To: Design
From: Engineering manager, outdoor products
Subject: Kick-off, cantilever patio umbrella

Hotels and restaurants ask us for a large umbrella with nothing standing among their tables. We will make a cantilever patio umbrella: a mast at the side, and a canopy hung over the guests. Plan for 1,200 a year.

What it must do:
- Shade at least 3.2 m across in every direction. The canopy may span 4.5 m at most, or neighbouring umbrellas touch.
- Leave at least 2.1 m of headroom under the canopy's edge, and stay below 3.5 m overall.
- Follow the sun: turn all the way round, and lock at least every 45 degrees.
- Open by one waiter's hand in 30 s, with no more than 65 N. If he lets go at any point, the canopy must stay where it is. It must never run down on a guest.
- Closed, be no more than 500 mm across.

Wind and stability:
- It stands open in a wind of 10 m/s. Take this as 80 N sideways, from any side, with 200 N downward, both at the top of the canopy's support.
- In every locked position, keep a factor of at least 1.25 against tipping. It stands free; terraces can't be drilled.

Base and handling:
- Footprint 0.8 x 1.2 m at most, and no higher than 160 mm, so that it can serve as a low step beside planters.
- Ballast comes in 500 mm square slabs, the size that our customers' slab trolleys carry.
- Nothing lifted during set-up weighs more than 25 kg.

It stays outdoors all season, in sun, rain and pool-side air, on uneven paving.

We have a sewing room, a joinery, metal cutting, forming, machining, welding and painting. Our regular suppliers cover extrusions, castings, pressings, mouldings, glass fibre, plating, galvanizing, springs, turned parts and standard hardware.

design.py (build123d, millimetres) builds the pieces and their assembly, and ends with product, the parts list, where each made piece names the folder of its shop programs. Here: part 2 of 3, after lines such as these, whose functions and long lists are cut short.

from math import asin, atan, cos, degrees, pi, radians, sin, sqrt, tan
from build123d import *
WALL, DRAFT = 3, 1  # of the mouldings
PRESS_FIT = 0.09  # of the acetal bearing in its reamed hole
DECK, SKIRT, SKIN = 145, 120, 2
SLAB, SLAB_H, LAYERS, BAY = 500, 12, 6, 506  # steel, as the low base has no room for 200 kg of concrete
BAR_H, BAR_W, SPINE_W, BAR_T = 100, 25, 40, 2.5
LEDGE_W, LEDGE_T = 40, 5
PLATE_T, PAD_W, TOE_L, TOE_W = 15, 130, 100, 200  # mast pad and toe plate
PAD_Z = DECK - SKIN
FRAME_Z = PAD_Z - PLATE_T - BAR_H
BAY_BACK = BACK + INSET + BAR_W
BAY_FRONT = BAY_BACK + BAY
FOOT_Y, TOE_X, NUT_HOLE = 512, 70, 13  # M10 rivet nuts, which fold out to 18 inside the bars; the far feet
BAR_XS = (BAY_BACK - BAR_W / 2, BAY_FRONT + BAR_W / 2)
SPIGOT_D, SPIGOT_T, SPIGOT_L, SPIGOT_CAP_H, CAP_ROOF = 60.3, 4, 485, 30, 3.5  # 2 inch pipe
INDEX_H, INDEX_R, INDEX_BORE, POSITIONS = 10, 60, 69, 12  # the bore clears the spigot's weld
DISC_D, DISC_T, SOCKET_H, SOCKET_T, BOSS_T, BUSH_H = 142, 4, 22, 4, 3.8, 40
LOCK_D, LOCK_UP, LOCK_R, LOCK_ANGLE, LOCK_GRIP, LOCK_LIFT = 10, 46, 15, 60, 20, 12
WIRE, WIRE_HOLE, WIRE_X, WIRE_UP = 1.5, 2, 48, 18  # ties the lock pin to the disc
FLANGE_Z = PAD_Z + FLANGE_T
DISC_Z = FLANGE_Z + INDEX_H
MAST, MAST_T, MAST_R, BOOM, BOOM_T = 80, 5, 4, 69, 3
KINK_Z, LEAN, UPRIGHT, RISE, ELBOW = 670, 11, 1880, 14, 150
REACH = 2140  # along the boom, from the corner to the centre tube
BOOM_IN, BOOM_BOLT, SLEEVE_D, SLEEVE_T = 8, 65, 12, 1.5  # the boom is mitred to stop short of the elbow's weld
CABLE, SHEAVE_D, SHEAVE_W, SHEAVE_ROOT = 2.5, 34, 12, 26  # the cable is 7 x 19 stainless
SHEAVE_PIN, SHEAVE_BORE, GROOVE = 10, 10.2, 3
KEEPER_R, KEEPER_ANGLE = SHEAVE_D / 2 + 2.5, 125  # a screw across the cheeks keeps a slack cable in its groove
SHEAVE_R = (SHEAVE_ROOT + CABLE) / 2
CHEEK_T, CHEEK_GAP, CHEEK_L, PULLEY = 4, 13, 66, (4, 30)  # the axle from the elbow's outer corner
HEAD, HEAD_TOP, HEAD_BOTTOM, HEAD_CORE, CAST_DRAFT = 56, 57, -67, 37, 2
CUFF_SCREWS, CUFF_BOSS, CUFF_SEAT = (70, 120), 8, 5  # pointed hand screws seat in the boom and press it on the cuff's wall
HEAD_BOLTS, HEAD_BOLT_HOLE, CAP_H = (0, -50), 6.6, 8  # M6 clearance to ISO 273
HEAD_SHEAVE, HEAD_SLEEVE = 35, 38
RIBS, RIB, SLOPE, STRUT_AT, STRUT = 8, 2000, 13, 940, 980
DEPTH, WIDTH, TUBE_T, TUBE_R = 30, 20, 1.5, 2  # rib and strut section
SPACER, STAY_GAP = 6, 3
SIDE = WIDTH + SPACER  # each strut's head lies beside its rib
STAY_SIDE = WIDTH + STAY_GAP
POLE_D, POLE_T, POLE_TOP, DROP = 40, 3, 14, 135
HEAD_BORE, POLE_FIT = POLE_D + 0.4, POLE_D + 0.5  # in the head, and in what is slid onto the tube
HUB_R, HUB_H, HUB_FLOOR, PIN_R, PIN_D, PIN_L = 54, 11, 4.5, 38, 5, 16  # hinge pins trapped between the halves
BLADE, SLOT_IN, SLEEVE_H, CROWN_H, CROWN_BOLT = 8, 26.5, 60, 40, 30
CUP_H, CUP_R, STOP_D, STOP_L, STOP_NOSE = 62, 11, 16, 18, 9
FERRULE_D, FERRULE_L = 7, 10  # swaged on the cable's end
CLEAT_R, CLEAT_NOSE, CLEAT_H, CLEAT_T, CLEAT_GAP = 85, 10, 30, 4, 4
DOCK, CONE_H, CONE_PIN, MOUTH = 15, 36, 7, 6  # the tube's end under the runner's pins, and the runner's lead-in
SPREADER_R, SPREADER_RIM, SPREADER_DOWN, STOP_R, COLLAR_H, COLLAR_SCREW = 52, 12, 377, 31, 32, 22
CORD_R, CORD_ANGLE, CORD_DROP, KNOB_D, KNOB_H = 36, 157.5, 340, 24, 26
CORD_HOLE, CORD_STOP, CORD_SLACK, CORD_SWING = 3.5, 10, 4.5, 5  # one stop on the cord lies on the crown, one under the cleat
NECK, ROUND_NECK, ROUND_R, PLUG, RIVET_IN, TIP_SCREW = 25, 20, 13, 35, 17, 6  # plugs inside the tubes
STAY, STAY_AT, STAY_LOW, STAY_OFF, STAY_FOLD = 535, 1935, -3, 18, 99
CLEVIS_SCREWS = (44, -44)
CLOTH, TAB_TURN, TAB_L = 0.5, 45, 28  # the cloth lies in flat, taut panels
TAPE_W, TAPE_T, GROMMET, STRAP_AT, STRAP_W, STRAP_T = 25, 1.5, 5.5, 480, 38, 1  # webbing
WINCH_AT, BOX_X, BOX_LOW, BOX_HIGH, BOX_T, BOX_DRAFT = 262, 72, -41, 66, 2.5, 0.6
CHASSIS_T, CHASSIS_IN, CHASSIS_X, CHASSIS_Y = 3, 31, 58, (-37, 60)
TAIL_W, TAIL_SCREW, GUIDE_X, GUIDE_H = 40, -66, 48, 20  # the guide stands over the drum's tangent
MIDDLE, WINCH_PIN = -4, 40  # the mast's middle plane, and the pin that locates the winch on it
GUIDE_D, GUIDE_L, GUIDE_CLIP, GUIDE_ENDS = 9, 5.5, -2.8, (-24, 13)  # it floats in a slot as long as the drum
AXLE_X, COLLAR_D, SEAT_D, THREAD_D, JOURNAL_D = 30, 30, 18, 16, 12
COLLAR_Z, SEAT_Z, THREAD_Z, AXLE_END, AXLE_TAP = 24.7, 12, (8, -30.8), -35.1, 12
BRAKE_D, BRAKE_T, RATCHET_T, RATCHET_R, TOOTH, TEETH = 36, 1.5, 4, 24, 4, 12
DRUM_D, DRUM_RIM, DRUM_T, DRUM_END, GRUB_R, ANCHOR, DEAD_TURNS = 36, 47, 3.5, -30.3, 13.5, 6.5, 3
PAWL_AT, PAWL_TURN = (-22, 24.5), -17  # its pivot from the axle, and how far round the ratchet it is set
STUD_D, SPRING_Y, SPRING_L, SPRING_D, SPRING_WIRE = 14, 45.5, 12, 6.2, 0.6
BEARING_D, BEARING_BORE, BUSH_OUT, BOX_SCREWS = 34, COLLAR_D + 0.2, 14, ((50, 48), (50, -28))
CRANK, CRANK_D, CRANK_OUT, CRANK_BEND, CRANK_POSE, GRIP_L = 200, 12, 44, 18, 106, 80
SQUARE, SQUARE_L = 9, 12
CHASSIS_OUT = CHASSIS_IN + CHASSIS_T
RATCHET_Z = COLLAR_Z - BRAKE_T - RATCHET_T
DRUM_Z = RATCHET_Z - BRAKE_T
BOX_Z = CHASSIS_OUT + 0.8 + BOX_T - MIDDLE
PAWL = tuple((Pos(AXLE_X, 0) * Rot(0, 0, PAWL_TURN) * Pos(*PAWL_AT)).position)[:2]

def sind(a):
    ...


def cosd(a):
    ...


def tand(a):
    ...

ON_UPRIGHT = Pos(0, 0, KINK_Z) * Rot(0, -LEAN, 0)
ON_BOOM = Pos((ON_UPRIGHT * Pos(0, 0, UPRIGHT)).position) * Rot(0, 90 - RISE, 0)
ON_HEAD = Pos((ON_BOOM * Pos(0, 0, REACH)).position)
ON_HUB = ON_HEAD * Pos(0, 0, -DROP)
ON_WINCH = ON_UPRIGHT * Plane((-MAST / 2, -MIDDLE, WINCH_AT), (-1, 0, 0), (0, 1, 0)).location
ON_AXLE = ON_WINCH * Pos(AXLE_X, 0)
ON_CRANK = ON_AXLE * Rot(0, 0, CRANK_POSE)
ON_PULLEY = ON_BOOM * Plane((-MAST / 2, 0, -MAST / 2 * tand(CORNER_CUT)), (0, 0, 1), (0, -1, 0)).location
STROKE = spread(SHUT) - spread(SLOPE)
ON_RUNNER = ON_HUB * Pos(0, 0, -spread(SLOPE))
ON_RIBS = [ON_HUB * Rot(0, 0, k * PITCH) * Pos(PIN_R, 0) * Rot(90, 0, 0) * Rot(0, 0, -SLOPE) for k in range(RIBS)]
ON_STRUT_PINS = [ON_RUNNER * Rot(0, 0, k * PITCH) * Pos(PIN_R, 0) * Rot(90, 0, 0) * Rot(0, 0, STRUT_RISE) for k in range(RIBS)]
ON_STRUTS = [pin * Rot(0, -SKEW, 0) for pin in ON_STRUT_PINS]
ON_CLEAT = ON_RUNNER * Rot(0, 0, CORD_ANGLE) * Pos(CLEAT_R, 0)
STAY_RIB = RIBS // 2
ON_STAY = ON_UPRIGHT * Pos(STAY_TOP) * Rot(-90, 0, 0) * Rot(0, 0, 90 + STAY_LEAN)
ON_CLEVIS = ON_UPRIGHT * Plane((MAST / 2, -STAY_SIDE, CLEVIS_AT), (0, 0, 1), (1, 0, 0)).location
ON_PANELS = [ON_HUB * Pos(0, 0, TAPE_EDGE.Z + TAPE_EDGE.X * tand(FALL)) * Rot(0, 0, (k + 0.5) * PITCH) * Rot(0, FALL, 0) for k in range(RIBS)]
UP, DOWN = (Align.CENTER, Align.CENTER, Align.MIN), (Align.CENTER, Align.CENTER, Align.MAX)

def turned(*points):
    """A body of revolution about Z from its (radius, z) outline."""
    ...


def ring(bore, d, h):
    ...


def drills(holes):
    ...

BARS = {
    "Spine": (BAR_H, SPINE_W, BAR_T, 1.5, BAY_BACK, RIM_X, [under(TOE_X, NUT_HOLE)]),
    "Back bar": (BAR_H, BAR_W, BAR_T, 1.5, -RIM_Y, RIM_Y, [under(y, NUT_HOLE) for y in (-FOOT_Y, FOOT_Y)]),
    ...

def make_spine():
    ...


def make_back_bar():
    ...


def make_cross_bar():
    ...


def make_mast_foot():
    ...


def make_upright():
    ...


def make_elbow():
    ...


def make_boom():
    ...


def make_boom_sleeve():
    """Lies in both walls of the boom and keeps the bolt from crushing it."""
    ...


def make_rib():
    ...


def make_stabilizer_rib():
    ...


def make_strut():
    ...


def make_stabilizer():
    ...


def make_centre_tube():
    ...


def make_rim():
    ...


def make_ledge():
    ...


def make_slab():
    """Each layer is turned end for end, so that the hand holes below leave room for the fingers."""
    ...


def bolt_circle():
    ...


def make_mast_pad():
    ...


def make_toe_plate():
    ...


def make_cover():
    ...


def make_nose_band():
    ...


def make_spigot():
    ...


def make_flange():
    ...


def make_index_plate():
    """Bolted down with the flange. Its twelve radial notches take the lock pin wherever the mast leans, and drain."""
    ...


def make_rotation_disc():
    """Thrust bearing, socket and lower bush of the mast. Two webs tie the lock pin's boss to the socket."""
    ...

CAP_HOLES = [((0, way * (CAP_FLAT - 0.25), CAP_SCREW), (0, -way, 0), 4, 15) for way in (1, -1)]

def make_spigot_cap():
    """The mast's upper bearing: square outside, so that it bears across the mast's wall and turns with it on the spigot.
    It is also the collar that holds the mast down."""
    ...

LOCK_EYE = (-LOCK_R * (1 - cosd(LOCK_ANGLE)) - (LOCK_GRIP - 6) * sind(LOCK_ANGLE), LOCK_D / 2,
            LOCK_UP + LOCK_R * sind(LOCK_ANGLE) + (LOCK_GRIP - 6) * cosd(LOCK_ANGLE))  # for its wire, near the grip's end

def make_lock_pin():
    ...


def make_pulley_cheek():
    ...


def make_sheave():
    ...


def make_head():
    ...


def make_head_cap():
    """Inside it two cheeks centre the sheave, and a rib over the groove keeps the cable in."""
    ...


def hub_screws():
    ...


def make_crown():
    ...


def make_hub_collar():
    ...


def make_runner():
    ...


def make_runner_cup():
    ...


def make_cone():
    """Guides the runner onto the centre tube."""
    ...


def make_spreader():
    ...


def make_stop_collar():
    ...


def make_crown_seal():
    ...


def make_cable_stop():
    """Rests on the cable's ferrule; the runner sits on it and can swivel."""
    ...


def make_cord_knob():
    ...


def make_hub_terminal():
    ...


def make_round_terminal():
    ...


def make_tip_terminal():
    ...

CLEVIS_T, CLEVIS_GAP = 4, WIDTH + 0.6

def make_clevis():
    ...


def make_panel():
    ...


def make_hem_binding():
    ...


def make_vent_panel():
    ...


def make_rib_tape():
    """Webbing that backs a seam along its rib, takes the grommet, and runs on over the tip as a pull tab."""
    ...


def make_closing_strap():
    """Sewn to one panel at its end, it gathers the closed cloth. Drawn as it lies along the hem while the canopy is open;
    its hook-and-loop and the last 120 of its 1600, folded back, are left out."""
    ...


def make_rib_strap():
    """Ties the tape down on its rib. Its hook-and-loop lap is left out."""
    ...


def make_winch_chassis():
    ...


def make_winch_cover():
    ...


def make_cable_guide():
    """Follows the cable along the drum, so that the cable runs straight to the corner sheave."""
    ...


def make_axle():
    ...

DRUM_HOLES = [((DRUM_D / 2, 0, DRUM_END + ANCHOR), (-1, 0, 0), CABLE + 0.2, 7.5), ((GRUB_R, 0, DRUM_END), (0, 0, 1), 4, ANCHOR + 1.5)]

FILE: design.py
def make_drum():
    """Its greased thread screws it against the dry brake discs under load. Cranked on past shut, it lags on its drag pad
    and is screwed the other way, against the chassis, where its dry end face jams: the cable can't be wound on backwards."""
    core, rim, seat = DRUM_D / 2, DRUM_RIM / 2, SEAT_D / 2 + 0.1
    with BuildPart() as p:
        add(turned((THREAD_D / 2, DRUM_END), (rim, DRUM_END), (rim, DRUM_END + DRUM_T), (core, DRUM_END + DRUM_T), (core, DRUM_Z - DRUM_T), (rim, DRUM_Z - DRUM_T),
                   (rim, DRUM_Z), (seat, DRUM_Z), (seat, THREAD_Z[0] - 1), (THREAD_D / 2, THREAD_Z[0] - 1)))  # M16
        add(drills(DRUM_HOLES), mode=Mode.SUBTRACT)  # the cable's end and its M4 set screw
    return p.part


def make_brake_disc():
    return ring(SEAT_D + 0.3, BRAKE_D, BRAKE_T)


def make_ratchet():
    with BuildPart() as p:
        with BuildSketch():
            Polygon(*((r * cosd(a), r * sind(a)) for a in range(0, 360, 360 // TEETH) for r in (RATCHET_R, RATCHET_R - TOOTH)), align=None)
        extrude(amount=RATCHET_T, dir=(0, 0, 1))
        Hole(SEAT_D / 2 + 0.05)
    return p.part


def make_pawl():
    tip, root, seat, y = -PAWL_AT[0], RATCHET_R - TOOTH - PAWL_AT[1], CHASSIS_T + SPRING_L - PAWL[0], SPRING_Y - PAWL[1]
    with BuildPart() as p:
        with BuildSketch():
            Circle(6.5)
            with Locations(Rot(0, 0, PAWL_TURN)):
                Polygon((0, -3), (10, -2.5), (tip - 0.1, root + 0.1), (tip - 0.1, root + 4.5), (0, 6), align=None)
            Polygon((6, 0), (6, y + 4), (seat, y + 4), (seat, y + 1.3), (seat - 3.5, y + 1.3), (seat - 3.5, y - 1.3), (seat, y - 1.3), (seat, 0), align=None)
        extrude(amount=RATCHET_T, dir=(0, 0, 1))
        Hole(6.1 / 2)
    return p.part


def make_pawl_stud():
    low, top = RATCHET_Z - 0.1, RATCHET_Z + RATCHET_T + 0.1
    return turned((0, low - 2.2), (3, low - 2.2), (3, low - 1), (2.5, low - 1), (2.5, low), (3, low), (3, top), (STUD_D / 2, top), (STUD_D / 2, CHASSIS_IN), (3, CHASSIS_IN), (3, CHASSIS_OUT), (0, CHASSIS_OUT))


def make_bearing():
    """Its bore closes by the press fit, and leaves 0.2 of play."""
    bore, seat = BEARING_BORE / 2, BEARING_D / 2 + PRESS_FIT / 2
    return turned((bore, COLLAR_Z + 0.3), (20, COLLAR_Z + 0.3), (20, CHASSIS_IN), (seat, CHASSIS_IN), (seat, CHASSIS_OUT), (bore, CHASSIS_OUT))


CRANK_HOLE = (CRANK, 0, CRANK_OUT + CRANK_BEND + GRIP_L), (0, 0, -1), 6, 16


def make_crank():
    with BuildPart() as p:
        with BuildLine(Plane.XZ):
            FilletPolyline((0, 0), (0, CRANK_OUT), (CRANK, CRANK_OUT), (CRANK, CRANK_OUT + CRANK_BEND + GRIP_L), radius=CRANK_BEND)
        with BuildSketch():
            Circle(CRANK_D / 2)
        sweep()
        with BuildSketch():
            Circle(CRANK_D)
            Rectangle(SQUARE, SQUARE, mode=Mode.SUBTRACT)
        extrude(amount=SQUARE_L + 0.5, mode=Mode.SUBTRACT)
        add(drills([CRANK_HOLE]), mode=Mode.SUBTRACT)  # M6
    return p.part


def make_grip():
    bore, lean = CRANK_D / 2 + 0.2, GRIP_L * tand(DRAFT / 2)
    return turned((bore + lean, 0), (bore + lean + 3.5, 0), (bore + 3.5, GRIP_L + 1.5), (bore + 2, GRIP_L + 3), (4.15, GRIP_L + 3), (4.15, GRIP_L), (bore, GRIP_L))


# Standard parts

def screw(d, length, head, high, hexagon=False):
    with BuildPart() as p:
        with BuildSketch():
            RegularPolygon(head / 2, 6, major_radius=False) if hexagon else Circle(head / 2)
        extrude(amount=high)
        if not hexagon:
            fillet(p.edges().sort_by(Axis.Z)[-1], high * 0.7)
        Cylinder(d / 2, length, align=DOWN)
    return p.part


def button_screw(d, length):
    with BuildPart() as p:
        add(screw(d, length, 1.75 * d, 0.55 * d))
        with BuildSketch(Plane.XY.offset(0.55 * d)):
            RegularPolygon(d / 3.2, 6, major_radius=False)
        extrude(amount=-0.35 * d, mode=Mode.SUBTRACT)
    return p.part


def cap_screw(d, length, head):
    with BuildPart() as p:
        Cylinder(head / 2, d, align=UP)
        Cylinder(d / 2, length, align=DOWN)
        with BuildSketch(Plane.XY.offset(d)):
            RegularPolygon((d - 1) / 2, 6, major_radius=False)
        extrude(amount=-0.55 * d, mode=Mode.SUBTRACT)
    return p.part


def tapping_screw(d, length):
    with BuildPart() as p:
        add(screw(d, length, 1.9 * d, 0.8 * d))
        chamfer(p.edges().sort_by(Axis.Z)[0], 0.35 * d)
        with Locations((0, 0, 0.8 * d)), PolarLocations(0, 2, 0, 180):
            Box(d, 0.2 * d, 0.8 * d, mode=Mode.SUBTRACT)
    return p.part


def lock_nut(d, flats, high):
    with BuildPart() as p:
        with BuildSketch():
            RegularPolygon(flats / 2, 6, major_radius=False)
        extrude(amount=0.74 * high)
        Cylinder(0.47 * flats, high, align=UP)
        Hole(d / 2)
    return p.part


def rivet(d, grip):
    r, head, high = d / 2, 0.875 * d, 0.6 * d
    return turned((0, high), (head / 2, 0.8 * high), (head, 0), (r, 0), (r, -grip), (head, -grip), (head / 2, -grip - 0.8 * high), (0, -grip - high))


def rod(d, length):
    return turned((0, 0), (d / 2, 0), (d / 2, length), (0, length))


def set_screw(d, length):
    return turned((0, 0), (0, -length), (d / 2, -length), (d / 2, 0))


def flanged(bore, d, length, flange, t):
    return turned((bore / 2, -t), (flange / 2, -t), (flange / 2, 0), (d / 2, 0), (d / 2, length), (bore / 2, length))


def sunk_screw(d, length):
    with BuildPart() as p:
        add(turned((0, 0), (0, -length), (d / 2, -length), (d / 2, -0.62 * d), (1.12 * d, 0)))
        with BuildSketch():
            RegularPolygon(0.3 * d, 6, major_radius=False)
        extrude(amount=-0.4 * d, mode=Mode.SUBTRACT)
    return p.part


def thumb_screw(d, length):
    return turned((0, -length), (d / 2, -length), (d / 2, 0), (d, 0), (d, 2.5 * d - 5), (2 * d, 2.5 * d - 5), (2 * d, 2.5 * d), (0, 2.5 * d))


def pointed_screw(d, length, head, high):
    with BuildPart() as p:
        add(screw(d, length, head, high))
        chamfer(p.edges().sort_by(Axis.Z)[0], d / 2 - 1)
    return p.part


def e_clip(groove, d, t):
    with BuildPart() as p:
        add(ring(groove, d, t))
        with Locations((d / 2, 0)):
            Box(d, 0.82 * groove, 3 * t, mode=Mode.SUBTRACT)
    return p.part


def at(place, x=0, y=0, z=0):
    return tuple((place * Pos(x, y, z)).position)


def way(place, *xyz):
    return tuple((place * Pos(*xyz)).position - place.position)


def copies(name, first, last=None):
    return [f"{name}-{k}" for k in (range(first, last + 1) if last else range(1, first + 1))]


if __name__ == "__main__":
    FLIP, BACKWARD, TO_FAR, TO_NEAR = Rot(180, 0, 0), Rot(0, 180, 0), Rot(-90, 0, 0), Rot(90, 0, 0)
    ALONG_X = Plane((0, 0, 0), (0, 1, 0), (1, 0, 0)).location
    FEET = [(x, y) for x in BAR_XS for y in (-FOOT_Y, FOOT_Y)]
    ON_EYE = Pos(-INDEX_R, 0, FLANGE_Z) * Pos(*LOCK_EYE)
    BAY_YS = (-(SPINE_W + BAY) / 2, (SPINE_W + BAY) / 2)
    ON_GRIP = ON_CRANK * Pos(CRANK, 0, CHASSIS_OUT - SQUARE_L + CRANK_OUT + CRANK_BEND)
    ON_SPREADER, ON_STOP = ON_HUB * Pos(0, 0, -SPREADER_DOWN), ON_RUNNER * Pos(0, 0, SLEEVE_H)
    ON_SPRING = ON_WINCH * Pos(CHASSIS_T, SPRING_Y, RATCHET_Z + RATCHET_T / 2) * ALONG_X
    ON_SHEAVES = (ON_PULLEY * Pos(*PULLEY), ON_HEAD * Pos(0, 0, HEAD_SHEAVE) * TO_NEAR)
    ON_KEEPER = ON_SHEAVES[0] * Rot(0, 0, KEEPER_ANGLE) * Pos(KEEPER_R, 0)
    ON_HOLDS = [Plane(mouth, z_dir=-Vector(inward)).location for mouth, inward, *_ in BARS["Mast foot"][6]]
    ON_CAP = Pos(0, 0, FLANGE_Z + SPIGOT_L) * Rot(0, 0, 45)
    ON_CAP_SCREWS = [ON_CAP * Plane(mouth, z_dir=-Vector(inward)).location for mouth, inward, *_ in CAP_HOLES]
    ON_LINE = (DRUM_D + CABLE) / 2
    PAY_OUT = ON_LINE * pi / 180
    TURNS = STROKE / PAY_OUT
    LAY = CABLE * TURNS / 360  # how far the cable travels along the drum
    GUIDE_Z = DRUM_END + ANCHOR + DEAD_TURNS * CABLE + LAY
    ON_GUIDE = ON_WINCH * Pos(GUIDE_X, BOX_HIGH - GUIDE_X * tand(BOX_DRAFT) + 0.08, GUIDE_Z) * TO_FAR
    PIVOTS = [*(rib * Pos(STRUT_AT, 0) for rib in ON_RIBS), ON_RIBS[STAY_RIB] * Pos(STAY_AT, STAY_LOW) * FLIP]
    ROUND_ENDS = [*(strut * Pos(STRUT, 0) * BACKWARD for strut in ON_STRUTS), ON_STAY, ON_STAY * Pos(STAY, 0) * BACKWARD]
    TIPS = [rib * Pos(RIB, 0) * BACKWARD for rib in ON_RIBS]
    RIVETS = [*(end * Pos(NECK + RIVET_IN, 0) for end in ON_RIBS + ON_STRUTS), *(end * Pos(ROUND_NECK + RIVET_IN, 0) for end in TIPS + ROUND_ENDS)]
    COLLAR_SCREWS = [place * Pos(0, 0, COLLAR_SCREW) * turn * Pos(0, 0, POLE_FIT / 2 + WALL + 0.15) for place in (ON_SPREADER, ON_STOP) for turn in (TO_FAR, TO_NEAR)]

    cross_bar, ledge, cheek, sheave, brake_disc = make_cross_bar(), make_ledge(), make_pulley_cheek(), make_sheave(), make_brake_disc()
    rib, strut, hub_terminal, round_terminal, tip_terminal = make_rib(), make_strut(), make_hub_terminal(), make_round_terminal(), make_tip_terminal()
    tape, panel, hem, vent = make_rib_tape(), make_panel(), make_hem_binding(), make_vent_panel()
    slab, strap, foot_nut = make_slab(), make_rib_strap(), flanged(10, NUT_HOLE, 20, 17, 1.5)
    foot = turned((0, 0), (25, 0), (25, 4), (9, 10), (5, 10), (5, 55), (0, 55))
    spigot_bolt, pivot_bolt, head_bolt, nut = sunk_screw(10, 35), cap_screw(6, 60, 10), button_screw(6, 65), lock_nut(6, 10, 7)
    long_screw, short_screw, cover_screw, cuff_screw = tapping_screw(4.2, 13), tapping_screw(4.2, 9.5), tapping_screw(4.2, 16), pointed_screw(8, 20, 30, 8)
    winch_screw, hold_screw, grommet, wide_washer = button_screw(3, 6), button_screw(6, 10), flanged(4.5, GROMMET, TAPE_T, 12, 0.5), ring(6.4, 18, 1.6)
    hinge_pin, tube_rivet, spacer, cord_stop = rod(PIN_D, PIN_L), rivet(4, WIDTH), ring(6.2, 14, SPACER - 0.3), ring(3, CORD_STOP, CORD_STOP)

    assembly = Compound(children=[
        Pos(0, 0, FRAME_Z + BAR_H / 2) * Rot(0, 90, 0) * make_spine(),  # Spine-1
        Plane((BAR_XS[0], 0, FRAME_Z + BAR_H / 2), (0, 0, -1), (0, 1, 0)).location * make_back_bar(),  # Back bar-1
        *[Plane((BAR_XS[1], 0, FRAME_Z + BAR_H / 2), (0, 0, -1), (0, y, 0)).location * cross_bar for y in (-1, 1)],  # Cross bar
        Pos(0, 0, FRAME_Z) * make_rim(),  # Rim-1
        *[Pos(x, y, FRAME_Z) * ledge for x in (BAY_BACK + LEDGE_W / 2, BAY_FRONT - LEDGE_W / 2) for y in BAY_YS],  # Ledge
        Pos(0, 0, PAD_Z - PLATE_T) * make_mast_pad(),  # Mast pad-1
        Pos(0, 0, FRAME_Z - PLATE_T) * make_toe_plate(),  # Toe plate-1
        *[Pos(*place, FRAME_Z) * foot_nut for place in FEET],  # Foot nut
        *[Pos(*place) * foot for place in [*FEET, (TOE_X, 0)]],  # Levelling foot
        *[Pos(BAY_BACK + BAY / 2, y, FRAME_Z + LEDGE_T + k * SLAB_H) * Rot(0, 0, 180 * k) * slab for k in range(LAYERS) for y in BAY_YS],  # Slab
        Pos(0, 0, DECK) * make_cover(),  # Cover-1
        Pos(0, 0, PAD_Z) * make_nose_band(),  # Nose band-1
        Pos(0, 0, PAD_Z) * make_flange(),  # Flange-1
        Pos(0, 0, FLANGE_Z) * make_spigot(),  # Spigot-1

        *[Pos(0, 0, DISC_Z - 0.2) * place * spigot_bolt for place in bolt_circle()],  # Spigot bolt
        Pos(0, 0, FLANGE_Z) * make_index_plate(),  # Index plate-1
        ON_CAP * make_spigot_cap(),  # Spigot cap-1
        *[place * Pos(0, 0, -0.32) * sunk_screw(4, 14) for place in ON_CAP_SCREWS],  # Cap screw
        Pos(0, 0, DISC_Z) * make_rotation_disc(),  # Rotation disc-1
        Pos(-INDEX_R, 0, FLANGE_Z) * make_lock_pin(),  # Lock pin-1
        Location() * make_mast_foot(),  # Mast foot-1
        *[place * ring(6.4, 12, 1.6) for place in ON_HOLDS],  # Hold washer
        *[place * Pos(0, 0, 1.6) * hold_screw for place in ON_HOLDS],  # Hold screw
        ON_UPRIGHT * make_upright(),  # Upright-1
        ON_BOOM * make_elbow(),  # Elbow-1
        ON_BOOM * make_boom(),  # Boom-1
        ON_BOOM * Pos(-BOOM / 2, 0, BOOM_BOLT) * Rot(0, 90, 0) * make_boom_sleeve(),  # Boom sleeve-1
        ON_BOOM * Pos(-MAST / 2, 0, BOOM_BOLT) * Rot(0, -90, 0) * button_screw(8, 90),  # Boom bolt-1
        ON_BOOM * Pos(MAST / 2, 0, BOOM_BOLT) * Rot(0, 90, 0) * lock_nut(8, 13, 9.2),  # Boom nut-1
        *[ON_PULLEY * Pos(0, 0, z * (CHEEK_GAP + CHEEK_T) / 2) * cheek for z in (1, -1)],  # Pulley cheek
        *[place * sheave for place in ON_SHEAVES],  # Sheave
        ON_SHEAVES[0] * Pos(0, 0, -CHEEK_GAP / 2) * ring(6.2, SHEAVE_PIN, CHEEK_GAP),  # Pulley sleeve-1
        ON_SHEAVES[0] * Pos(0, 0, CHEEK_GAP / 2 + CHEEK_T) * button_screw(6, 30),  # Pulley bolt-1
        ON_KEEPER * Pos(0, 0, CHEEK_GAP / 2 + CHEEK_T) * button_screw(3, 25),  # Keeper screw-1
        ON_KEEPER * FLIP * Pos(0, 0, CHEEK_GAP / 2 + CHEEK_T) * lock_nut(3, 5.5, 4),  # Keeper nut-1
        ON_HEAD * make_head(),  # Head-1
        ON_HEAD * Pos(0, 0, HEAD_TOP) * make_head_cap(),  # Head cap-1
        ON_SHEAVES[1] * Pos(0, 0, -HEAD_SLEEVE / 2) * ring(6.2, SHEAVE_PIN, HEAD_SLEEVE),  # Sheave sleeve-1
        ON_HEAD * Pos(0, HEAD / 2, HEAD_SHEAVE) * TO_FAR * button_screw(6, 55),  # Sheave bolt-1
        *[ON_HEAD * Pos(0, -HEAD / 2, z) * TO_NEAR * head_bolt for z in HEAD_BOLTS],  # Head bolt
        *[ON_BOOM * Pos(0, (BOOM - CUFF_SEAT) / 2 + 21, REACH - z) * TO_FAR * cuff_screw for z in CUFF_SCREWS],  # Cuff screw
        ON_HUB * make_centre_tube(),  # Centre tube-1
        ON_HUB * make_crown(),  # Crown-1
        ON_HUB * make_hub_collar(),  # Hub collar-1
        ON_HUB * Pos(0, POLE_FIT / 2 + WALL + 0.15, CROWN_BOLT) * TO_FAR * cap_screw(5, 55, 8.5),  # Crown bolt-1
        ON_HUB * Pos(0, -POLE_FIT / 2 - WALL - 0.15, CROWN_BOLT) * TO_NEAR * lock_nut(5, 8, 6.2),  # Crown nut-1
        ON_HUB * make_crown_seal(),  # Crown seal-1
        ON_SPREADER * make_spreader(),  # Spreader-1
        ON_STOP * make_stop_collar(),  # Stop collar-1
        *[place * short_screw for place in COLLAR_SCREWS],  # Collar screw
        ON_RUNNER * Pos(0, 0, -DOCK) * make_cone(),  # Cone-1
        *[ON_RUNNER * Pos(0, 0, CONE_PIN - DOCK) * turn * Pos(0, 0, POLE_D / 2 - 5.1) * rod(3, 5) for turn in (TO_FAR, TO_NEAR)],  # Cone pin
        ON_RUNNER * make_runner(),  # Runner-1
        ON_RUNNER * make_runner_cup(),  # Runner cup-1
        ON_RUNNER * Pos(0, 0, -CUP_H - STOP_L) * make_cable_stop(),  # Cable stop-1
        ON_RUNNER * Pos(0, 0, 1 - CUP_H - STOP_L) * ring(CABLE, FERRULE_D, FERRULE_L),  # Ferrule-1
        ON_CLEAT * Pos(0, 0, -CLEAT_H - CORD_SLACK - CORD_STOP) * cord_stop,  # Cord stop-1
        ON_HUB * Rot(0, 0, CORD_ANGLE) * Pos(CORD_R, 0, HUB_FLOOR) * cord_stop,  # Cord stop-2
        ON_CLEAT * Pos(0, 0, -CORD_DROP - KNOB_H) * make_cord_knob(),  # Cord knob-1
        *[ON_HUB * place * Pos(0, 0, HUB_FLOOR) * long_screw for place in hub_screws()],  # Hub screw
        *[ON_RUNNER * place * FLIP * Pos(0, 0, HUB_FLOOR) * long_screw for place in hub_screws()],  # Hub screw
        *[place * ALONG_X * rib for k, place in enumerate(ON_RIBS) if k != STAY_RIB],  # Rib
        ON_RIBS[STAY_RIB] * ALONG_X * make_stabilizer_rib(),  # Stabilizer rib-1
        *[place * ALONG_X * strut for place in ON_STRUTS],  # Strut
        ON_STAY * ALONG_X * make_stabilizer(),  # Stabilizer-1
        *[place * hub_terminal for place in ON_RIBS + ON_STRUTS],  # Hub terminal
        *[place * Pos(0, 0, -PIN_L / 2) * hinge_pin for place in ON_RIBS + ON_STRUT_PINS],  # Hinge pin
        *[place * tip_terminal for place in TIPS],  # Tip terminal
        *[place * round_terminal for place in ROUND_ENDS],  # Round terminal
        *[place * Pos(0, 0, WIDTH / 2) * tube_rivet for place in RIVETS],  # Rivet
        *[place * Pos(0, 0, WIDTH / 2) * spacer for place in PIVOTS[:RIBS]],  # Pivot spacer
        *[place * Pos(0, 0, WIDTH / 2 + (STAY_SIDE if place is PIVOTS[-1] else SIDE + 0.3)) * pivot_bolt for place in PIVOTS],  # Pivot bolt
        PIVOTS[-1] * Pos(0, 0, WIDTH / 2) * ring(6.2, 2 * ROUND_R, STAY_GAP + 1),  # Friction washer-1
        PIVOTS[-1] * FLIP * Pos(0, 0, WIDTH / 2) * wide_washer,  # Pivot washer-1
        PIVOTS[-1] * Pos(0, 0, -WIDTH / 2) * ring(6.2, 10, WIDTH),  # Rib sleeve-1
        *[place * FLIP * Pos(0, 0, WIDTH / 2 + (1.6 if place is PIVOTS[-1] else 0)) * nut for place in PIVOTS],  # Lock nut
        *[ON_HEAD * Pos(0, HEAD / 2, z) * TO_FAR * nut for z in HEAD_BOLTS],  # Lock nut
        ON_SHEAVES[0] * FLIP * Pos(0, 0, CHEEK_GAP / 2 + CHEEK_T) * nut,  # Lock nut
        ON_CLEVIS * make_clevis(),  # Clevis-1
        *[ON_CLEVIS * Pos(x, 0, CLEVIS_T) * long_screw for x in CLEVIS_SCREWS],  # Clevis screw
        ON_STAY * Pos(STAY, 0, CLEVIS_GAP / 2 + CLEVIS_T + 0.3) * turned((0, -34), (3, -34), (3, 0), (6, 0), (6, 12), (9, 14), (9, 20), (0, 20)),  # Pull pin-1
        *[place * tape for place in ON_RIBS],  # Rib tape
        *[place * Pos(STRAP_AT, 0) * strap for place in ON_RIBS],  # Rib strap
        *[place * Pos(TIP_SCREW, DEPTH / 2 + TAPE_T) * TO_NEAR * grommet for place in TIPS],  # Grommet
        *[place * Pos(TIP_SCREW, DEPTH / 2 + TAPE_T + 0.5) * TO_FAR * cover_screw for place in TIPS],  # Cover screw
        *[place * panel for place in ON_PANELS],  # Panel
        *[place * Pos(0, 0, CLOTH) * hem for place in ON_PANELS],  # Hem binding
        *[place * Pos(0, 0, CLOTH) * vent for place in ON_PANELS],  # Vent panel
        ON_PANELS[0] * Pos(0, 0, CLOTH) * make_closing_strap(),  # Closing strap-1
        ON_WINCH * make_winch_chassis(),  # Winch chassis-1
        ON_WINCH * Pos(0, 0, MIDDLE) * ALONG_X * make_winch_cover(),  # Winch cover-1
        *[ON_WINCH * Pos(x, y, MIDDLE + BOX_Z - x * tand(BOX_DRAFT) + 0.03) * winch_screw for x, y in BOX_SCREWS],  # Winch screw
        ON_GUIDE * make_cable_guide(),  # Cable guide-1
        ON_GUIDE * Pos(0, 0, GUIDE_CLIP - 0.95) * e_clip(7, 14, 0.9),  # Guide clip-1
        ON_WINCH * Pos(CHASSIS_T, WINCH_PIN, MIDDLE) * Rot(0, -90, 0) * rod(6, 10),  # Winch pin-1
        ON_WINCH * Pos(0, TAIL_SCREW, MIDDLE) * Rot(0, -90, 0) * ring(6, 9, 14),  # Winch nut-1
        ON_WINCH * Pos(CHASSIS_T, TAIL_SCREW, MIDDLE) * ALONG_X * thumb_screw(6, 16),  # Hand screw-1
        ON_AXLE * make_bearing(),  # Bearing-1
        ON_AXLE * Pos(0, 0, -CHASSIS_OUT) * flanged(JOURNAL_D + 0.05, BUSH_OUT, CHASSIS_T, 20, 1),  # Bush-1
        ON_CRANK * make_axle(),  # Axle-1
        ON_AXLE * make_drum(),  # Drum-1
        ON_AXLE * Pos(GRUB_R, 0, DRUM_END + 0.5) * FLIP * set_screw(4, 5),  # Drum screw-1
        ON_WINCH * Pos(CHASSIS_T, 0, DRUM_Z - 4) * ALONG_X * rod(10, 4),  # Drag pad-1
        ON_AXLE * Pos(0, 0, AXLE_END) * FLIP * ring(8.4, 24, 2),  # Axle washer-1
        ON_AXLE * Pos(0, 0, AXLE_END - 2) * FLIP * button_screw(8, 12),  # Axle screw-1
        *[ON_AXLE * Pos(0, 0, z) * brake_disc for z in (DRUM_Z, COLLAR_Z - BRAKE_T)],  # Brake disc
        ON_AXLE * Pos(0, 0, RATCHET_Z) * Rot(0, 0, PAWL_TURN) * make_ratchet(),  # Ratchet-1
        ON_WINCH * Pos(*PAWL, RATCHET_Z) * make_pawl(),  # Pawl-1
        ON_WINCH * Pos(*PAWL) * make_pawl_stud(),  # Pawl stud-1
        ON_WINCH * Pos(*PAWL, RATCHET_Z - 0.85) * Rot(0, 0, 270) * e_clip(5, 11, 0.7),  # Pawl clip-1
        ON_SPRING * ring(SPRING_D - 2 * SPRING_WIRE, SPRING_D, SPRING_L),  # Pawl spring-1
        ON_SPRING * Pos(0, 0, -CHASSIS_T) * rod(4, 6),  # Spring stud-1
        ON_CRANK * Pos(0, 0, CHASSIS_OUT - SQUARE_L) * make_crank(),  # Crank-1
        ON_GRIP * Pos(0, 0, 0.2) * make_grip(),  # Grip-1
        ON_GRIP * Pos(0, 0, GRIP_L + 3.5) * FLIP * flanged(6.2, 8, 3.5, 14, 1.5),  # Grip washer-1
        ON_GRIP * Pos(0, 0, GRIP_L + 5) * button_screw(6, 16),  # Grip screw-1
    ])

    METAL, NYLON, CANVAS, STEEL = "#80806a paint", "#9c9c82 plastic", "#8a6428 fabric", "stainless steel"

    MADE = [
        ("aluminium 6063-T6", METAL, "Ledge", "Rib", "Stabilizer rib", "Strut", "Stabilizer", "Centre tube"),
        ("aluminium 6061-T6", METAL, "Spine", "Back bar", "Cross bar", "Mast foot", "Upright", "Elbow", "Boom", "Mast pad", "Toe plate"),
        ("aluminium 5052-H32", METAL, "Rim", "Pulley cheek"),
        ("aluminium 5052-H32", "#625f47 paint", "Cover", "Nose band"),
        ("aluminium A356", METAL, "Head"),
        ("aluminium 6063-T6", "aluminium", "Boom sleeve"),
        ("brass C360", "brass", "Drum"),
        ("alloy steel 42CrMo4", "zinc steel", "Crank"),
        ("mild steel S235", "zinc steel", "Spigot", "Flange", "Index plate", "Slab"),
        ("stainless steel 304", STEEL, "Winch chassis", "Pawl", "Pawl stud", "Pawl spring"),
        ("stainless steel 303", STEEL, "Axle", "Cable stop"),
        ("brass C260", "brass", "Lock pin"),
        ("phosphor bronze", "bronze", "Ratchet"),
        ("PA6-GF30", NYLON, "Rotation disc", "Crown", "Hub collar", "Runner", "Runner cup", "Spreader", "Stop collar",
         "Hub terminal", "Round terminal", "Tip terminal", "Clevis"),
        ("PA6", NYLON, "Spigot cap", "Cone", "Cord knob", "Grip", "Head cap"),
        ("acetal (POM)", NYLON, "Sheave", "Bearing", "Cable guide"),
        ("ASA", "#4f5546 plastic", "Winch cover"),
        ("phenolic laminate", "brown plastic", "Brake disc"),
        ("rubber EPDM", "#7d7454 plastic", "Crown seal"),
        ("fabric", CANVAS, "Panel", "Hem binding", "Vent panel", "Rib tape"),
        ("fabric", "#26221a fabric", "Rib strap", "Closing strap"),
    ]
    STANDARD = {
        "Spigot bolt": "ISO10642 M10x35", "Cap screw": "ISO10642 M4x14", "Hold screw": "ISO7380 M6x10", "Hold washer": "ISO7089 M6",
        "Boom bolt": "ISO7380 M8x90", "Boom nut": "ISO7040 M8", "Pulley bolt": "ISO7380 M6x30", "Keeper screw": "ISO7380 M3x25", "Keeper nut": "ISO10511 M3",
        "Sheave bolt": "ISO7380 M6x55", "Head bolt": "ISO7380 M6x65", "Crown bolt": "ISO4762 M5x55", "Crown nut": "ISO7040 M5",
        "Collar screw": "TAPPING 4.2x9.5", "Hub screw": "TAPPING 4.2x13", "Hinge pin": "ISO2338 5x16", "Pivot bolt": "ISO4762 M6x60", "Lock nut": "ISO7040 M6",
        "Clevis screw": "TAPPING 4.2x13", "Cover screw": "TAPPING 4.2x16", "Winch screw": "ISO7380 M3x6", "Guide clip": "DIN6799 7",
        "Drum screw": "ISO4026 M4x5", "Axle screw": "ISO7380 M8x12", "Pawl clip": "DIN6799 5", "Grip screw": "ISO7380 M6x16",
    }

    def bought(name, material, finish, grams, *thread):
        """thread: male or not, diameter, pitch, and where it starts and ends along Z."""
        threads = [{"male": thread[0], "d": thread[1], "pitch": thread[2], "from": [0, 0, thread[3]], "to": [0, 0, thread[4]]}] if thread else []
        return {"bought": name, "material": material, "finish": finish, "grams": grams, "threads": threads}

    pieces = {name: {"folder": name.lower().replace(" ", "_"), "material": material, "finish": finish} for material, finish, *names in MADE for name in names}
    pieces |= {name: {"bought": size, "material": "stainless steel 304", "finish": STEEL} for name, size in STANDARD.items()}

    pieces |= {
        "Levelling foot": bought("levelling foot M10 x 45, pad 50", "stainless steel 304", NYLON, 60, True, 10, 1.5, 10, 55),
        "Foot nut": bought("rivet nut M10", "stainless steel 304", STEEL, 11, False, 10, 1.5, -1.5, 20),
        "Winch nut": bought("flush rivet nut M6 for a 5 mm wall", "stainless steel 304", STEEL, 4, False, 6, 1, 0, 14),
        "Hand screw": bought("knurled thumb screw DIN 464 M6 x 16", "stainless steel 304", "dark grey paint", 30, True, 6, 1, 0, -16),
        "Cuff screw": bought("knurled screw M8 x 20, cone point", "stainless steel 304", STEEL, 50, True, 8, 1.25, 0, -17),
        "Winch pin": bought("self-clinching pin 6 x 10, hardened, for stainless sheet", "stainless steel 420", STEEL, 2),
        "Spring stud": {"bought": "STUD M4x6", "material": "stainless steel 420", "finish": STEEL},  # hardened, for stainless sheet
        "Ferrule": bought("swaged stop ferrule for 2.5 mm wire rope", "stainless steel 316", STEEL, 3),
        "Cord stop": bought("swaged stop for 3 mm cord", "aluminium 5052-H32", "aluminium", 2),
        "Drag pad": bought("self-adhesive felt pad 10 x 4", "felt", "grey fabric", 0.1),
        "Axle washer": bought("washer DIN 9021 8.4 x 24 x 2", "stainless steel 304", STEEL, 6),
        "Sheave sleeve": bought("spacer sleeve 6.2 x 10 x 38", "stainless steel 304", STEEL, 14),
        "Cone pin": bought("spring pin ISO 8752 3 x 5", "stainless steel 304", STEEL, 0.2),
        "Friction washer": bought("rubber washer 6.2 x 26 x 4", "rubber EPDM", "black rubber", 2),
        "Rib sleeve": bought("spacer sleeve 6.2 x 10 x 20", "aluminium 6061-T6", "aluminium", 2),  # keeps the nut from crushing the rib
        "Pivot washer": bought("washer DIN 9021 6.4 x 18 x 1.6", "stainless steel 304", STEEL, 3),
        "Grommet": bought("grommet 4.5 x 12", "stainless steel 304", STEEL, 0.5),  # its toothed ring under the tape is left out
        "Rivet": {"bought": "RIVET 4x20", "material": "aluminium 5052-H32", "finish": "aluminium"},  # as set through a grip of 20; 26 long as bought
        "Pull pin": bought("ball lock pin 6 x 30", "stainless steel 304", STEEL, 25),
        "Pivot spacer": bought("nylon spacer 6.2 x 14 x 5.7", "PA6", NYLON, 0.5),
        "Pulley sleeve": bought("spacer sleeve 6.2 x 10 x 13", "stainless steel 304", STEEL, 5),
        "Bush": bought("flanged plain bush 12 x 14 x 4", "acetal (POM)", NYLON, 0.5),
        "Grip washer": bought("shoulder washer M6, 8 x 3.5", "stainless steel 304", STEEL, 2),
    }
    for name, male, d, pitch, start, end in (
        ("Axle", True, THREAD_D, 2, (0, 0, THREAD_Z[0]), (0, 0, THREAD_Z[1])), ("Drum", False, THREAD_D, 2, (0, 0, THREAD_Z[0] - 1), (0, 0, DRUM_END)),
    ):
        pieces[name]["threads"] = [{"male": male, "d": d, "pitch": pitch, "from": start, "to": end}]

    EIGHT = range(1, RIBS + 1)
    RIB_TUBES = copies("Rib", RIBS - 1)
    RIB_TUBES.insert(STAY_RIB, "Stabilizer rib-1")
    STAY_BODY, STAY_PIVOT = f"rib {STAY_RIB + 1}", PIVOTS[-1]
    SHEAVES = ("corner sheave", "head sheave")
    CLOTHS = ("Panel", "Hem binding", "Vent panel")
    FREED = {"knob": CORD_SWING, "pull pin": 40, "stabilizer": STAY_FOLD}
    X, Y, Z = (1, 0, 0), (0, 1, 0), (0, 0, 1)
    LEFT, NEAR, BELOW = (-1, 0, 0), (0, -1, 0), (0, 0, -1)
    OUT_BOOM, UP_MAST, BEHIND = way(ON_BOOM, *Z), way(ON_UPRIGHT, *Z), way(ON_WINCH, *X)
    CORD_AT = (CORD_R * cosd(CORD_ANGLE), CORD_R * sind(CORD_ANGLE))
    SLABS = copies("Slab", 2 * LAYERS)

    def put(names, direction=None, travel=0):
        step = {"put": [names] if isinstance(names, str) else names}
        return step | {"from": direction, "travel": travel} if direction else step

    def hinge(name, on, moves, place, **more):
        return {"name": name, "type": "hinge", "on": on, "moves": moves, "at": at(place), "axis": way(place, *Z)} | more

    def plugged(group, tube, place, first, last, rivets):
        """A tube with a terminal riveted into each end."""
        return {"group": group, "steps": [put(tube), put(first, way(place, *LEFT), 45), put(last, way(place, *X), 45), put([f"Rivet-{k}" for k in rivets], way(place, *Z), 30)]}

    arms = [step for k, rib_at, strut_at in zip(EIGHT, ON_RIBS, ON_STRUTS) for step in (
        plugged(f"rib {k}", RIB_TUBES[k - 1], rib_at, f"Hub terminal-{k}", f"Tip terminal-{k}", (k, k + 2 * RIBS)),
        plugged(f"strut {k}", f"Strut-{k}", strut_at, f"Hub terminal-{k + RIBS}", f"Round terminal-{k}", (k + RIBS, k + 3 * RIBS)))]
    for group, place, k in zip(arms, (p for pair in zip(ON_RIBS, ON_STRUT_PINS) for p in pair), (n for k in EIGHT for n in (k, k + RIBS))):
        group["steps"].append(put(f"Hinge pin-{k}", way(place, *Z), 25))

    product = {
        "name": "Cantilever patio umbrella, 4 m octagon",
        "yearly": 1200,
        "pieces": pieces,
        "bodies": {
            "base": ["Spine-1"],
            "mast": [
                *(f"{name}-1" for name in (
                    "Rotation disc", "Spigot cap", "Mast foot", "Upright", "Elbow", "Boom", "Boom sleeve", "Boom bolt", "Boom nut", "Pulley bolt", "Pulley sleeve", "Keeper screw", "Keeper nut",
                    "Head", "Head cap", "Sheave sleeve", "Sheave bolt", "Centre tube", "Crown", "Hub collar", "Crown bolt", "Crown nut", "Crown seal", "Spreader", "Stop collar",
                    "Cone", "Clevis", "Winch chassis", "Winch cover", "Winch pin", "Winch nut", "Hand screw", "Bearing", "Bush", "Drag pad", "Pawl stud", "Pawl clip",
                    "Pawl spring", "Spring stud")),
                *(c for name in ("Cap screw", "Hold screw", "Hold washer", "Pulley cheek", "Head bolt", "Cuff screw", "Clevis screw", "Winch screw", "Cone pin") for c in copies(name, 2)),
                *copies("Collar screw", 4), *copies("Hub screw", 4), *copies("Hinge pin", RIBS), *copies("Lock nut", 10, 12), "Cord stop-2", "Closing strap-1",
                *(c for name in CLOTHS for c in copies(name, RIBS))],  # the cloth hangs on the ribs and folds with them
            "lock pin": ["Lock pin-1"],
            "corner sheave": ["Sheave-1"],
            "head sheave": ["Sheave-2"],
            # The drum turns a little on the axle's thread as the brake grips and lets go; here the two move as one
            "winch": ["Axle-1", "Drum-1", "Drum screw-1", "Axle washer-1", "Axle screw-1", *copies("Brake disc", 2)],
            "guide": ["Cable guide-1", "Guide clip-1"],
            "ratchet": ["Ratchet-1"],
            "pawl": ["Pawl-1"],
            "crank": ["Crank-1", "Grip washer-1", "Grip screw-1"],  # this screw, the axle's, the drum's and the head sheave's go in with thread lock
            "grip": ["Grip-1"],
            "cable end": ["Cable stop-1", "Ferrule-1"],
            "runner": ["Runner-1", "Runner cup-1", *copies("Hub screw", 5, 8), *copies("Hinge pin", RIBS + 1, 2 * RIBS)],
            **{f"rib {k}": [
                RIB_TUBES[k - 1], f"Rivet-{k + 2 * RIBS}",
                *(f"{name}-{k}" for name in ("Hub terminal", "Tip terminal", "Rivet", "Pivot bolt", "Pivot spacer", "Lock nut", "Rib tape", "Rib strap", "Grommet", "Cover screw")),
                *(["Pivot bolt-9", "Lock nut-9", "Friction washer-1", "Pivot washer-1", "Rib sleeve-1"] if k == STAY_RIB + 1 else [])] for k in EIGHT},
            **{f"strut {k}": [f"Strut-{k}", f"Hub terminal-{k + RIBS}", f"Round terminal-{k}", f"Rivet-{k + RIBS}", f"Rivet-{k + 3 * RIBS}"] for k in EIGHT},
            "stabilizer": ["Stabilizer-1", *copies("Round terminal", 9, 10), *copies("Rivet", 33, 34)],
            "pull pin": ["Pull pin-1"],
            "knob": ["Cord knob-1", "Cord stop-1"],
        },
        "joins": [
            *([a, b, "weld"] for a, b in (  # TIG; frame and mast are not aged again, and are sized for the 115 MPa that 6061-T6 keeps beside a seam
                *(("Spine-1", c) for c in ("Back bar-1", "Cross bar-1", "Cross bar-2", "Rim-1", "Mast pad-1", "Toe plate-1")),
                *(("Rim-1", c) for c in ("Back bar-1", "Cross bar-1", "Cross bar-2", "Mast pad-1")),
                *zip(copies("Ledge", 4), ("Back bar-1", "Back bar-1", "Cross bar-1", "Cross bar-2")),
                ("Cover-1", "Nose band-1"), ("Spigot-1", "Flange-1"), ("Mast foot-1", "Upright-1"), ("Upright-1", "Elbow-1"),
                ("Pulley cheek-1", "Elbow-1"), ("Pulley cheek-2", "Elbow-1"), ("Pawl stud-1", "Winch chassis-1"))),
            *([a, b, "crimp"] for a, b in (  # rivet nuts, grommets, and a self-clinching pin and stud
                *zip(copies("Foot nut", 4), ("Back bar-1", "Back bar-1", "Cross bar-1", "Cross bar-2")),
                ("Winch nut-1", "Upright-1"), ("Winch pin-1", "Winch chassis-1"), ("Spring stud-1", "Winch chassis-1"),
                *zip(copies("Grommet", RIBS), copies("Rib tape", RIBS)))),
            ["Boom sleeve-1", "Boom-1", "glue"], ["Drag pad-1", "Winch chassis-1", "glue"],  # the sleeve only until its bolt is in
            *([a, b, "press"] for a, b in (
                ("Crown seal-1", "Centre tube-1"), ("Bearing-1", "Winch chassis-1"), ("Bush-1", "Winch chassis-1"),
                *((pin, c) for pin in copies("Cone pin", 2) for c in ("Cone-1", "Centre tube-1")))),
            *([a, b, "rests"] for a, b in (
                ("Slab-1", "Ledge-1"), ("Slab-1", "Ledge-3"), ("Slab-2", "Ledge-2"), ("Slab-2", "Ledge-4"), *zip(SLABS[2:], SLABS), ("Cover-1", "Rim-1"))),
            # Panels and vent panels are sewn down on the tapes along both seams. The panels lap there, from nothing at the vent to 8 mm at the hem:
            # that makes each hem 0.5% short, so that the ribs spring and keep the cloth taut. They are drawn edge to edge
            *([f"{name}-{k}", f"Rib tape-{side}", "sew"] for name in ("Panel", "Vent panel") for k in EIGHT for side in (k, k % RIBS + 1)),
            *([f"{a}-{k}", f"{b}-{k}", "sew"] for k in EIGHT for a, b in (("Hem binding", "Panel"), ("Rib strap", "Rib tape"))),
            ["Closing strap-1", "Panel-1", "sew"],
        ],
        "joints": [
            {"name": "lock pin", "type": "slide", "on": "mast", "moves": "lock pin", "at": (-INDEX_R, 0, DISC_Z), "axis": Z, "range": [0, INDEX_H + SOCKET_H], "comes_out": True, "holds_by": "hand"},
            hinge("turn", "base", "mast", Pos(0, 0, DISC_Z), after={"lock pin": LOCK_LIFT}, holds_by=["Lock pin-1", "Index plate-1"]),
            hinge("winch", "mast", "winch", ON_AXLE, range=[0, TURNS], after=FREED, holds_by=["Brake disc-1", "Ratchet-1"]),
            hinge("ratchet", "mast", "ratchet", ON_AXLE * FLIP, holds_by=["Pawl-1", "Ratchet-1"]),
            hinge("pawl", "mast", "pawl", ON_WINCH * Pos(*PAWL, RATCHET_Z), range=[0, 14]),
            {"name": "guide", "type": "slide", "on": "mast", "moves": "guide", "at": at(ON_GUIDE), "axis": Y,
             "range": [end - GUIDE_Z for end in GUIDE_ENDS]},
            {"name": "crank", "type": "slide", "on": "winch", "moves": "crank", "at": at(ON_AXLE, 0, 0, CHASSIS_OUT), "axis": Y, "range": [0, 20], "comes_out": True},
            hinge("grip", "crank", "grip", ON_GRIP),
            *(hinge(name, "mast", name, place) for name, place in zip(SHEAVES, ON_SHEAVES)),
            {"name": "lift", "type": "cord", "on": "mast", "moves": "cable end", "at": at(ON_RUNNER, 0, 0, -DOCK - CONE_H), "axis": BELOW, "range": [0, STROKE], "after": FREED},
            hinge("swivel", "cable end", "runner", ON_RUNNER * Pos(0, 0, 2 - CUP_H)),
            # The safety cord hangs from the top hub. Before closing it is swung out of the cleat, and the runner passes it
            hinge("knob", "mast", "knob", ON_SPREADER * Rot(0, 0, CORD_ANGLE) * Pos(CORD_R, 0) * TO_NEAR, slack=True),
            *(hinge(f"rib {k}", "mast", f"rib {k}", place * FLIP) for k, place in zip(EIGHT, ON_RIBS)),
            # Each strut turns on the plain shank of its bolt, whose lock nut leaves it 0.3 of end play
            *(hinge(f"strut {k}", f"rib {k}", f"strut {k}", place * Pos(0, 0, SIDE)) for k, place in zip(EIGHT, PIVOTS)),
            {"name": "pull pin", "type": "slide", "on": "mast", "moves": "pull pin", "at": at(ON_STAY, STAY, 0), "axis": Y, "range": [0, 40], "comes_out": True},
            hinge("stabilizer", STAY_BODY, "stabilizer", STAY_PIVOT * Pos(0, 0, STAY_SIDE), range=[0, STAY_FOLD], after={"pull pin": 40}, holds_by=["Friction washer-1", "Round terminal-9"]),
        ],
        "loops": [{"between": [f"strut {k}", "runner"], "at": at(place), "axis": way(place, *Z)} for k, place in zip(EIGHT, ON_STRUT_PINS)],
        "couples": [{"follows": "lift", "drive": "winch", "ratio": PAY_OUT, "drum": "Drum-1"}],
        "followers": [{"joint": "pawl", "between": ["Pawl-1", "Ratchet-1"], "toward": -1}],
        "stops": [
            {"joint": "winch", "at": 0, "between": ["Runner-1", "Stop collar-1"]},
            {"joint": "winch", "at": TURNS, "between": ["Rib-1", "Spreader-1"]},  # the cable goes slack, and a third of a turn later the drum jams on the chassis
            {"joint": "lock pin", "at": 0, "between": ["Lock pin-1", "Flange-1"]},
            *({"joint": "guide", "at": end - GUIDE_Z, "between": ["Cable guide-1", "Winch cover-1"]} for end in GUIDE_ENDS)],
        "springs": [{"copy": "Pawl spring-1", "from": ["mast", at(ON_SPRING)], "to": ["pawl", at(ON_SPRING, 0, 0, SPRING_L)]}],
        "slings": [*([f"{name}-{k}", f"rib {k}", f"rib {k % RIBS + 1}"] for name in CLOTHS for k in EIGHT), ["Closing strap-1", "rib 1", "rib 2"]],
        # The lift cable is one length, threaded last from its ferrule up. With its dead turns it fills the drum's first layer; the coil is left out
        "cables": [
            {"d": CABLE, "finish": STEEL, "through": [  # its end, under the drum's set screw
                ["winch", at(ON_AXLE, r, 0, DRUM_END + ANCHOR), BEHIND] for r in (GRUB_R - 2.5, ON_LINE)]},
            {"d": CABLE, "finish": STEEL, "through": [
                ["guide", at(ON_AXLE, ON_LINE, 0, GUIDE_Z), UP_MAST],
                ["guide", at(ON_GUIDE, 0, 0, -GUIDE_L), UP_MAST],
                ["guide", at(ON_GUIDE, 0, 0, GUIDE_H), UP_MAST],
                ["mast", at(ON_SHEAVES[0], -SHEAVE_R, 0), UP_MAST],
                ["mast", at(ON_SHEAVES[0], 0, SHEAVE_R), OUT_BOOM],
                ["mast", at(ON_SHEAVES[1], -SHEAVE_R * sind(RISE), SHEAVE_R * cosd(RISE)), OUT_BOOM],
                ["mast", at(ON_SHEAVES[1], SHEAVE_R, 0), BELOW],
                ["mast", at(ON_RUNNER, 0, 0, -DOCK - CONE_H), BELOW]]},
            {"d": CABLE, "finish": STEEL, "through": [
                ["mast", at(ON_RUNNER, 0, 0, -DOCK - CONE_H), BELOW],
                ["cable end", at(ON_RUNNER, 0, 0, -CUP_H - STOP_L), BELOW]]},
            {"d": WIRE, "finish": STEEL, "through": [  # from the disc to the lock pin, long enough to draw it; its crimped loops are left out
                ["mast", (-WIRE_X, 4, DISC_Z + WIRE_UP), Y],
                ["mast", (-WIRE_X, 11, DISC_Z + WIRE_UP), Y],
                ["mast", (-INDEX_R, 40, DISC_Z + WIRE_UP + 20), Z],
                ["lock pin", at(ON_EYE, 0, 2), NEAR],
                ["lock pin", at(ON_EYE, 0, -LOCK_D / 2), NEAR]]},
            {"d": 3, "finish": "#b8b49a plastic", "through": [
                ["mast", at(ON_HUB, *CORD_AT, HUB_FLOOR + CORD_STOP), BELOW],
                ["mast", at(ON_SPREADER, *CORD_AT, 0), BELOW],
                ["knob", at(ON_CLEAT), BELOW],
                ["knob", at(ON_CLEAT, 0, 0, -CORD_DROP - 3), BELOW]]},
        ],
        "order": [
            {"group": "frame", "steps": [
                put("Spine-1"), put("Back bar-1", LEFT, 30), put(copies("Cross bar", 2), Z, 110), put("Rim-1", Z, 120), put(copies("Ledge", 4), BELOW, 20),
                put("Mast pad-1", Z, 20), put("Toe plate-1", BELOW, 20), put(copies("Foot nut", 4), BELOW, 30), put(copies("Levelling foot", 5), BELOW, 60)]},
            put("@frame"), *(put(SLABS[2 * k:2 * k + 2], Z, 120) for k in range(LAYERS)),
            {"group": "spigot", "steps": [put("Flange-1"), put("Spigot-1", Z, 10)]},
            put("@spigot", Z, 20), put("Index plate-1", Z, 500), put(copies("Spigot bolt", 4), Z, 40),
            {"group": "cover", "steps": [put("Cover-1"), put("Nose band-1", BELOW, 130)]},
            put("@cover", Z, 620), put("Rotation disc-1", Z, 500), put("Spigot cap-1", Z, 40),
            *(put(f"Cap screw-{k}", way(place, *Z), 20) for k, place in enumerate(ON_CAP_SCREWS, 1)),
            {"group": "mast", "steps": [
                put("Upright-1"), put("Mast foot-1", BELOW, 20), put("Elbow-1", OUT_BOOM, 80), put(copies("Pulley cheek", 2), way(ON_PULLEY, *Y), 20),
                put("Winch nut-1", BEHIND, 20),
                {"group": "pulley", "steps": [put("Sheave-1"), put("Pulley sleeve-1", Y, 15)]}, put("@pulley", way(ON_PULLEY, *Y), 40),
                put("Pulley bolt-1", NEAR, 35), put("Lock nut-12", Y, 15), put("Keeper screw-1", NEAR, 30), put("Keeper nut-1", Y, 10),
                put("Clevis-1", way(ON_CLEVIS, *Z), 10), put(copies("Clevis screw", 2), way(ON_CLEVIS, *Z), 45),
                {"group": "boom", "steps": [put("Boom-1"), put("Boom sleeve-1", way(ON_BOOM, *LEFT), 75)]},
                put("@boom", OUT_BOOM, 190), put("Boom bolt-1", way(ON_BOOM, *LEFT), 95), put("Boom nut-1", way(ON_BOOM, *X), 20)]},
            put("@mast", Z, 480), *(put(f"Hold {name}-{k}", way(place, *Z), 15) for k, place in enumerate(ON_HOLDS, 1) for name in ("washer", "screw")),
            put("Lock pin-1", Z, 40),
            {"group": "winch", "steps": [
                put("Winch chassis-1"), put("Pawl stud-1", NEAR, 10), put("Spring stud-1", way(ON_WINCH, *LEFT), 15), put("Winch pin-1", BEHIND, 15), put("Drag pad-1", BEHIND, 10),
                put("Bearing-1", NEAR, 10), put("Bush-1", NEAR, 10), put("Pawl-1", NEAR, 10), put("Pawl clip-1", UP_MAST, 15), put("Pawl spring-1", NEAR, 15),
                {"group": "drum", "steps": [put("Drum-1"), put("Drum screw-1", NEAR, 10), put("Brake disc-1", Y, 5), put("Ratchet-1", Y, 5), put("Brake disc-2", Y, 5)]},
                put("@drum", way(ON_WINCH, 1, -0.55, 0), 70), put("Axle-1", Y, 75), put("Axle washer-1", NEAR, 10), put("Axle screw-1", NEAR, 15)]},
            put("@winch", BEHIND, 15), put("Hand screw-1", BEHIND, 20),
            {"group": "winch cover", "steps": [put("Winch cover-1"), put("Cable guide-1", UP_MAST, 10), put("Guide clip-1", way(ON_WINCH, *LEFT), 55)]},
            put("@winch cover", BEHIND, 75), put(copies("Winch screw", 2), Y, 15),
            *arms,
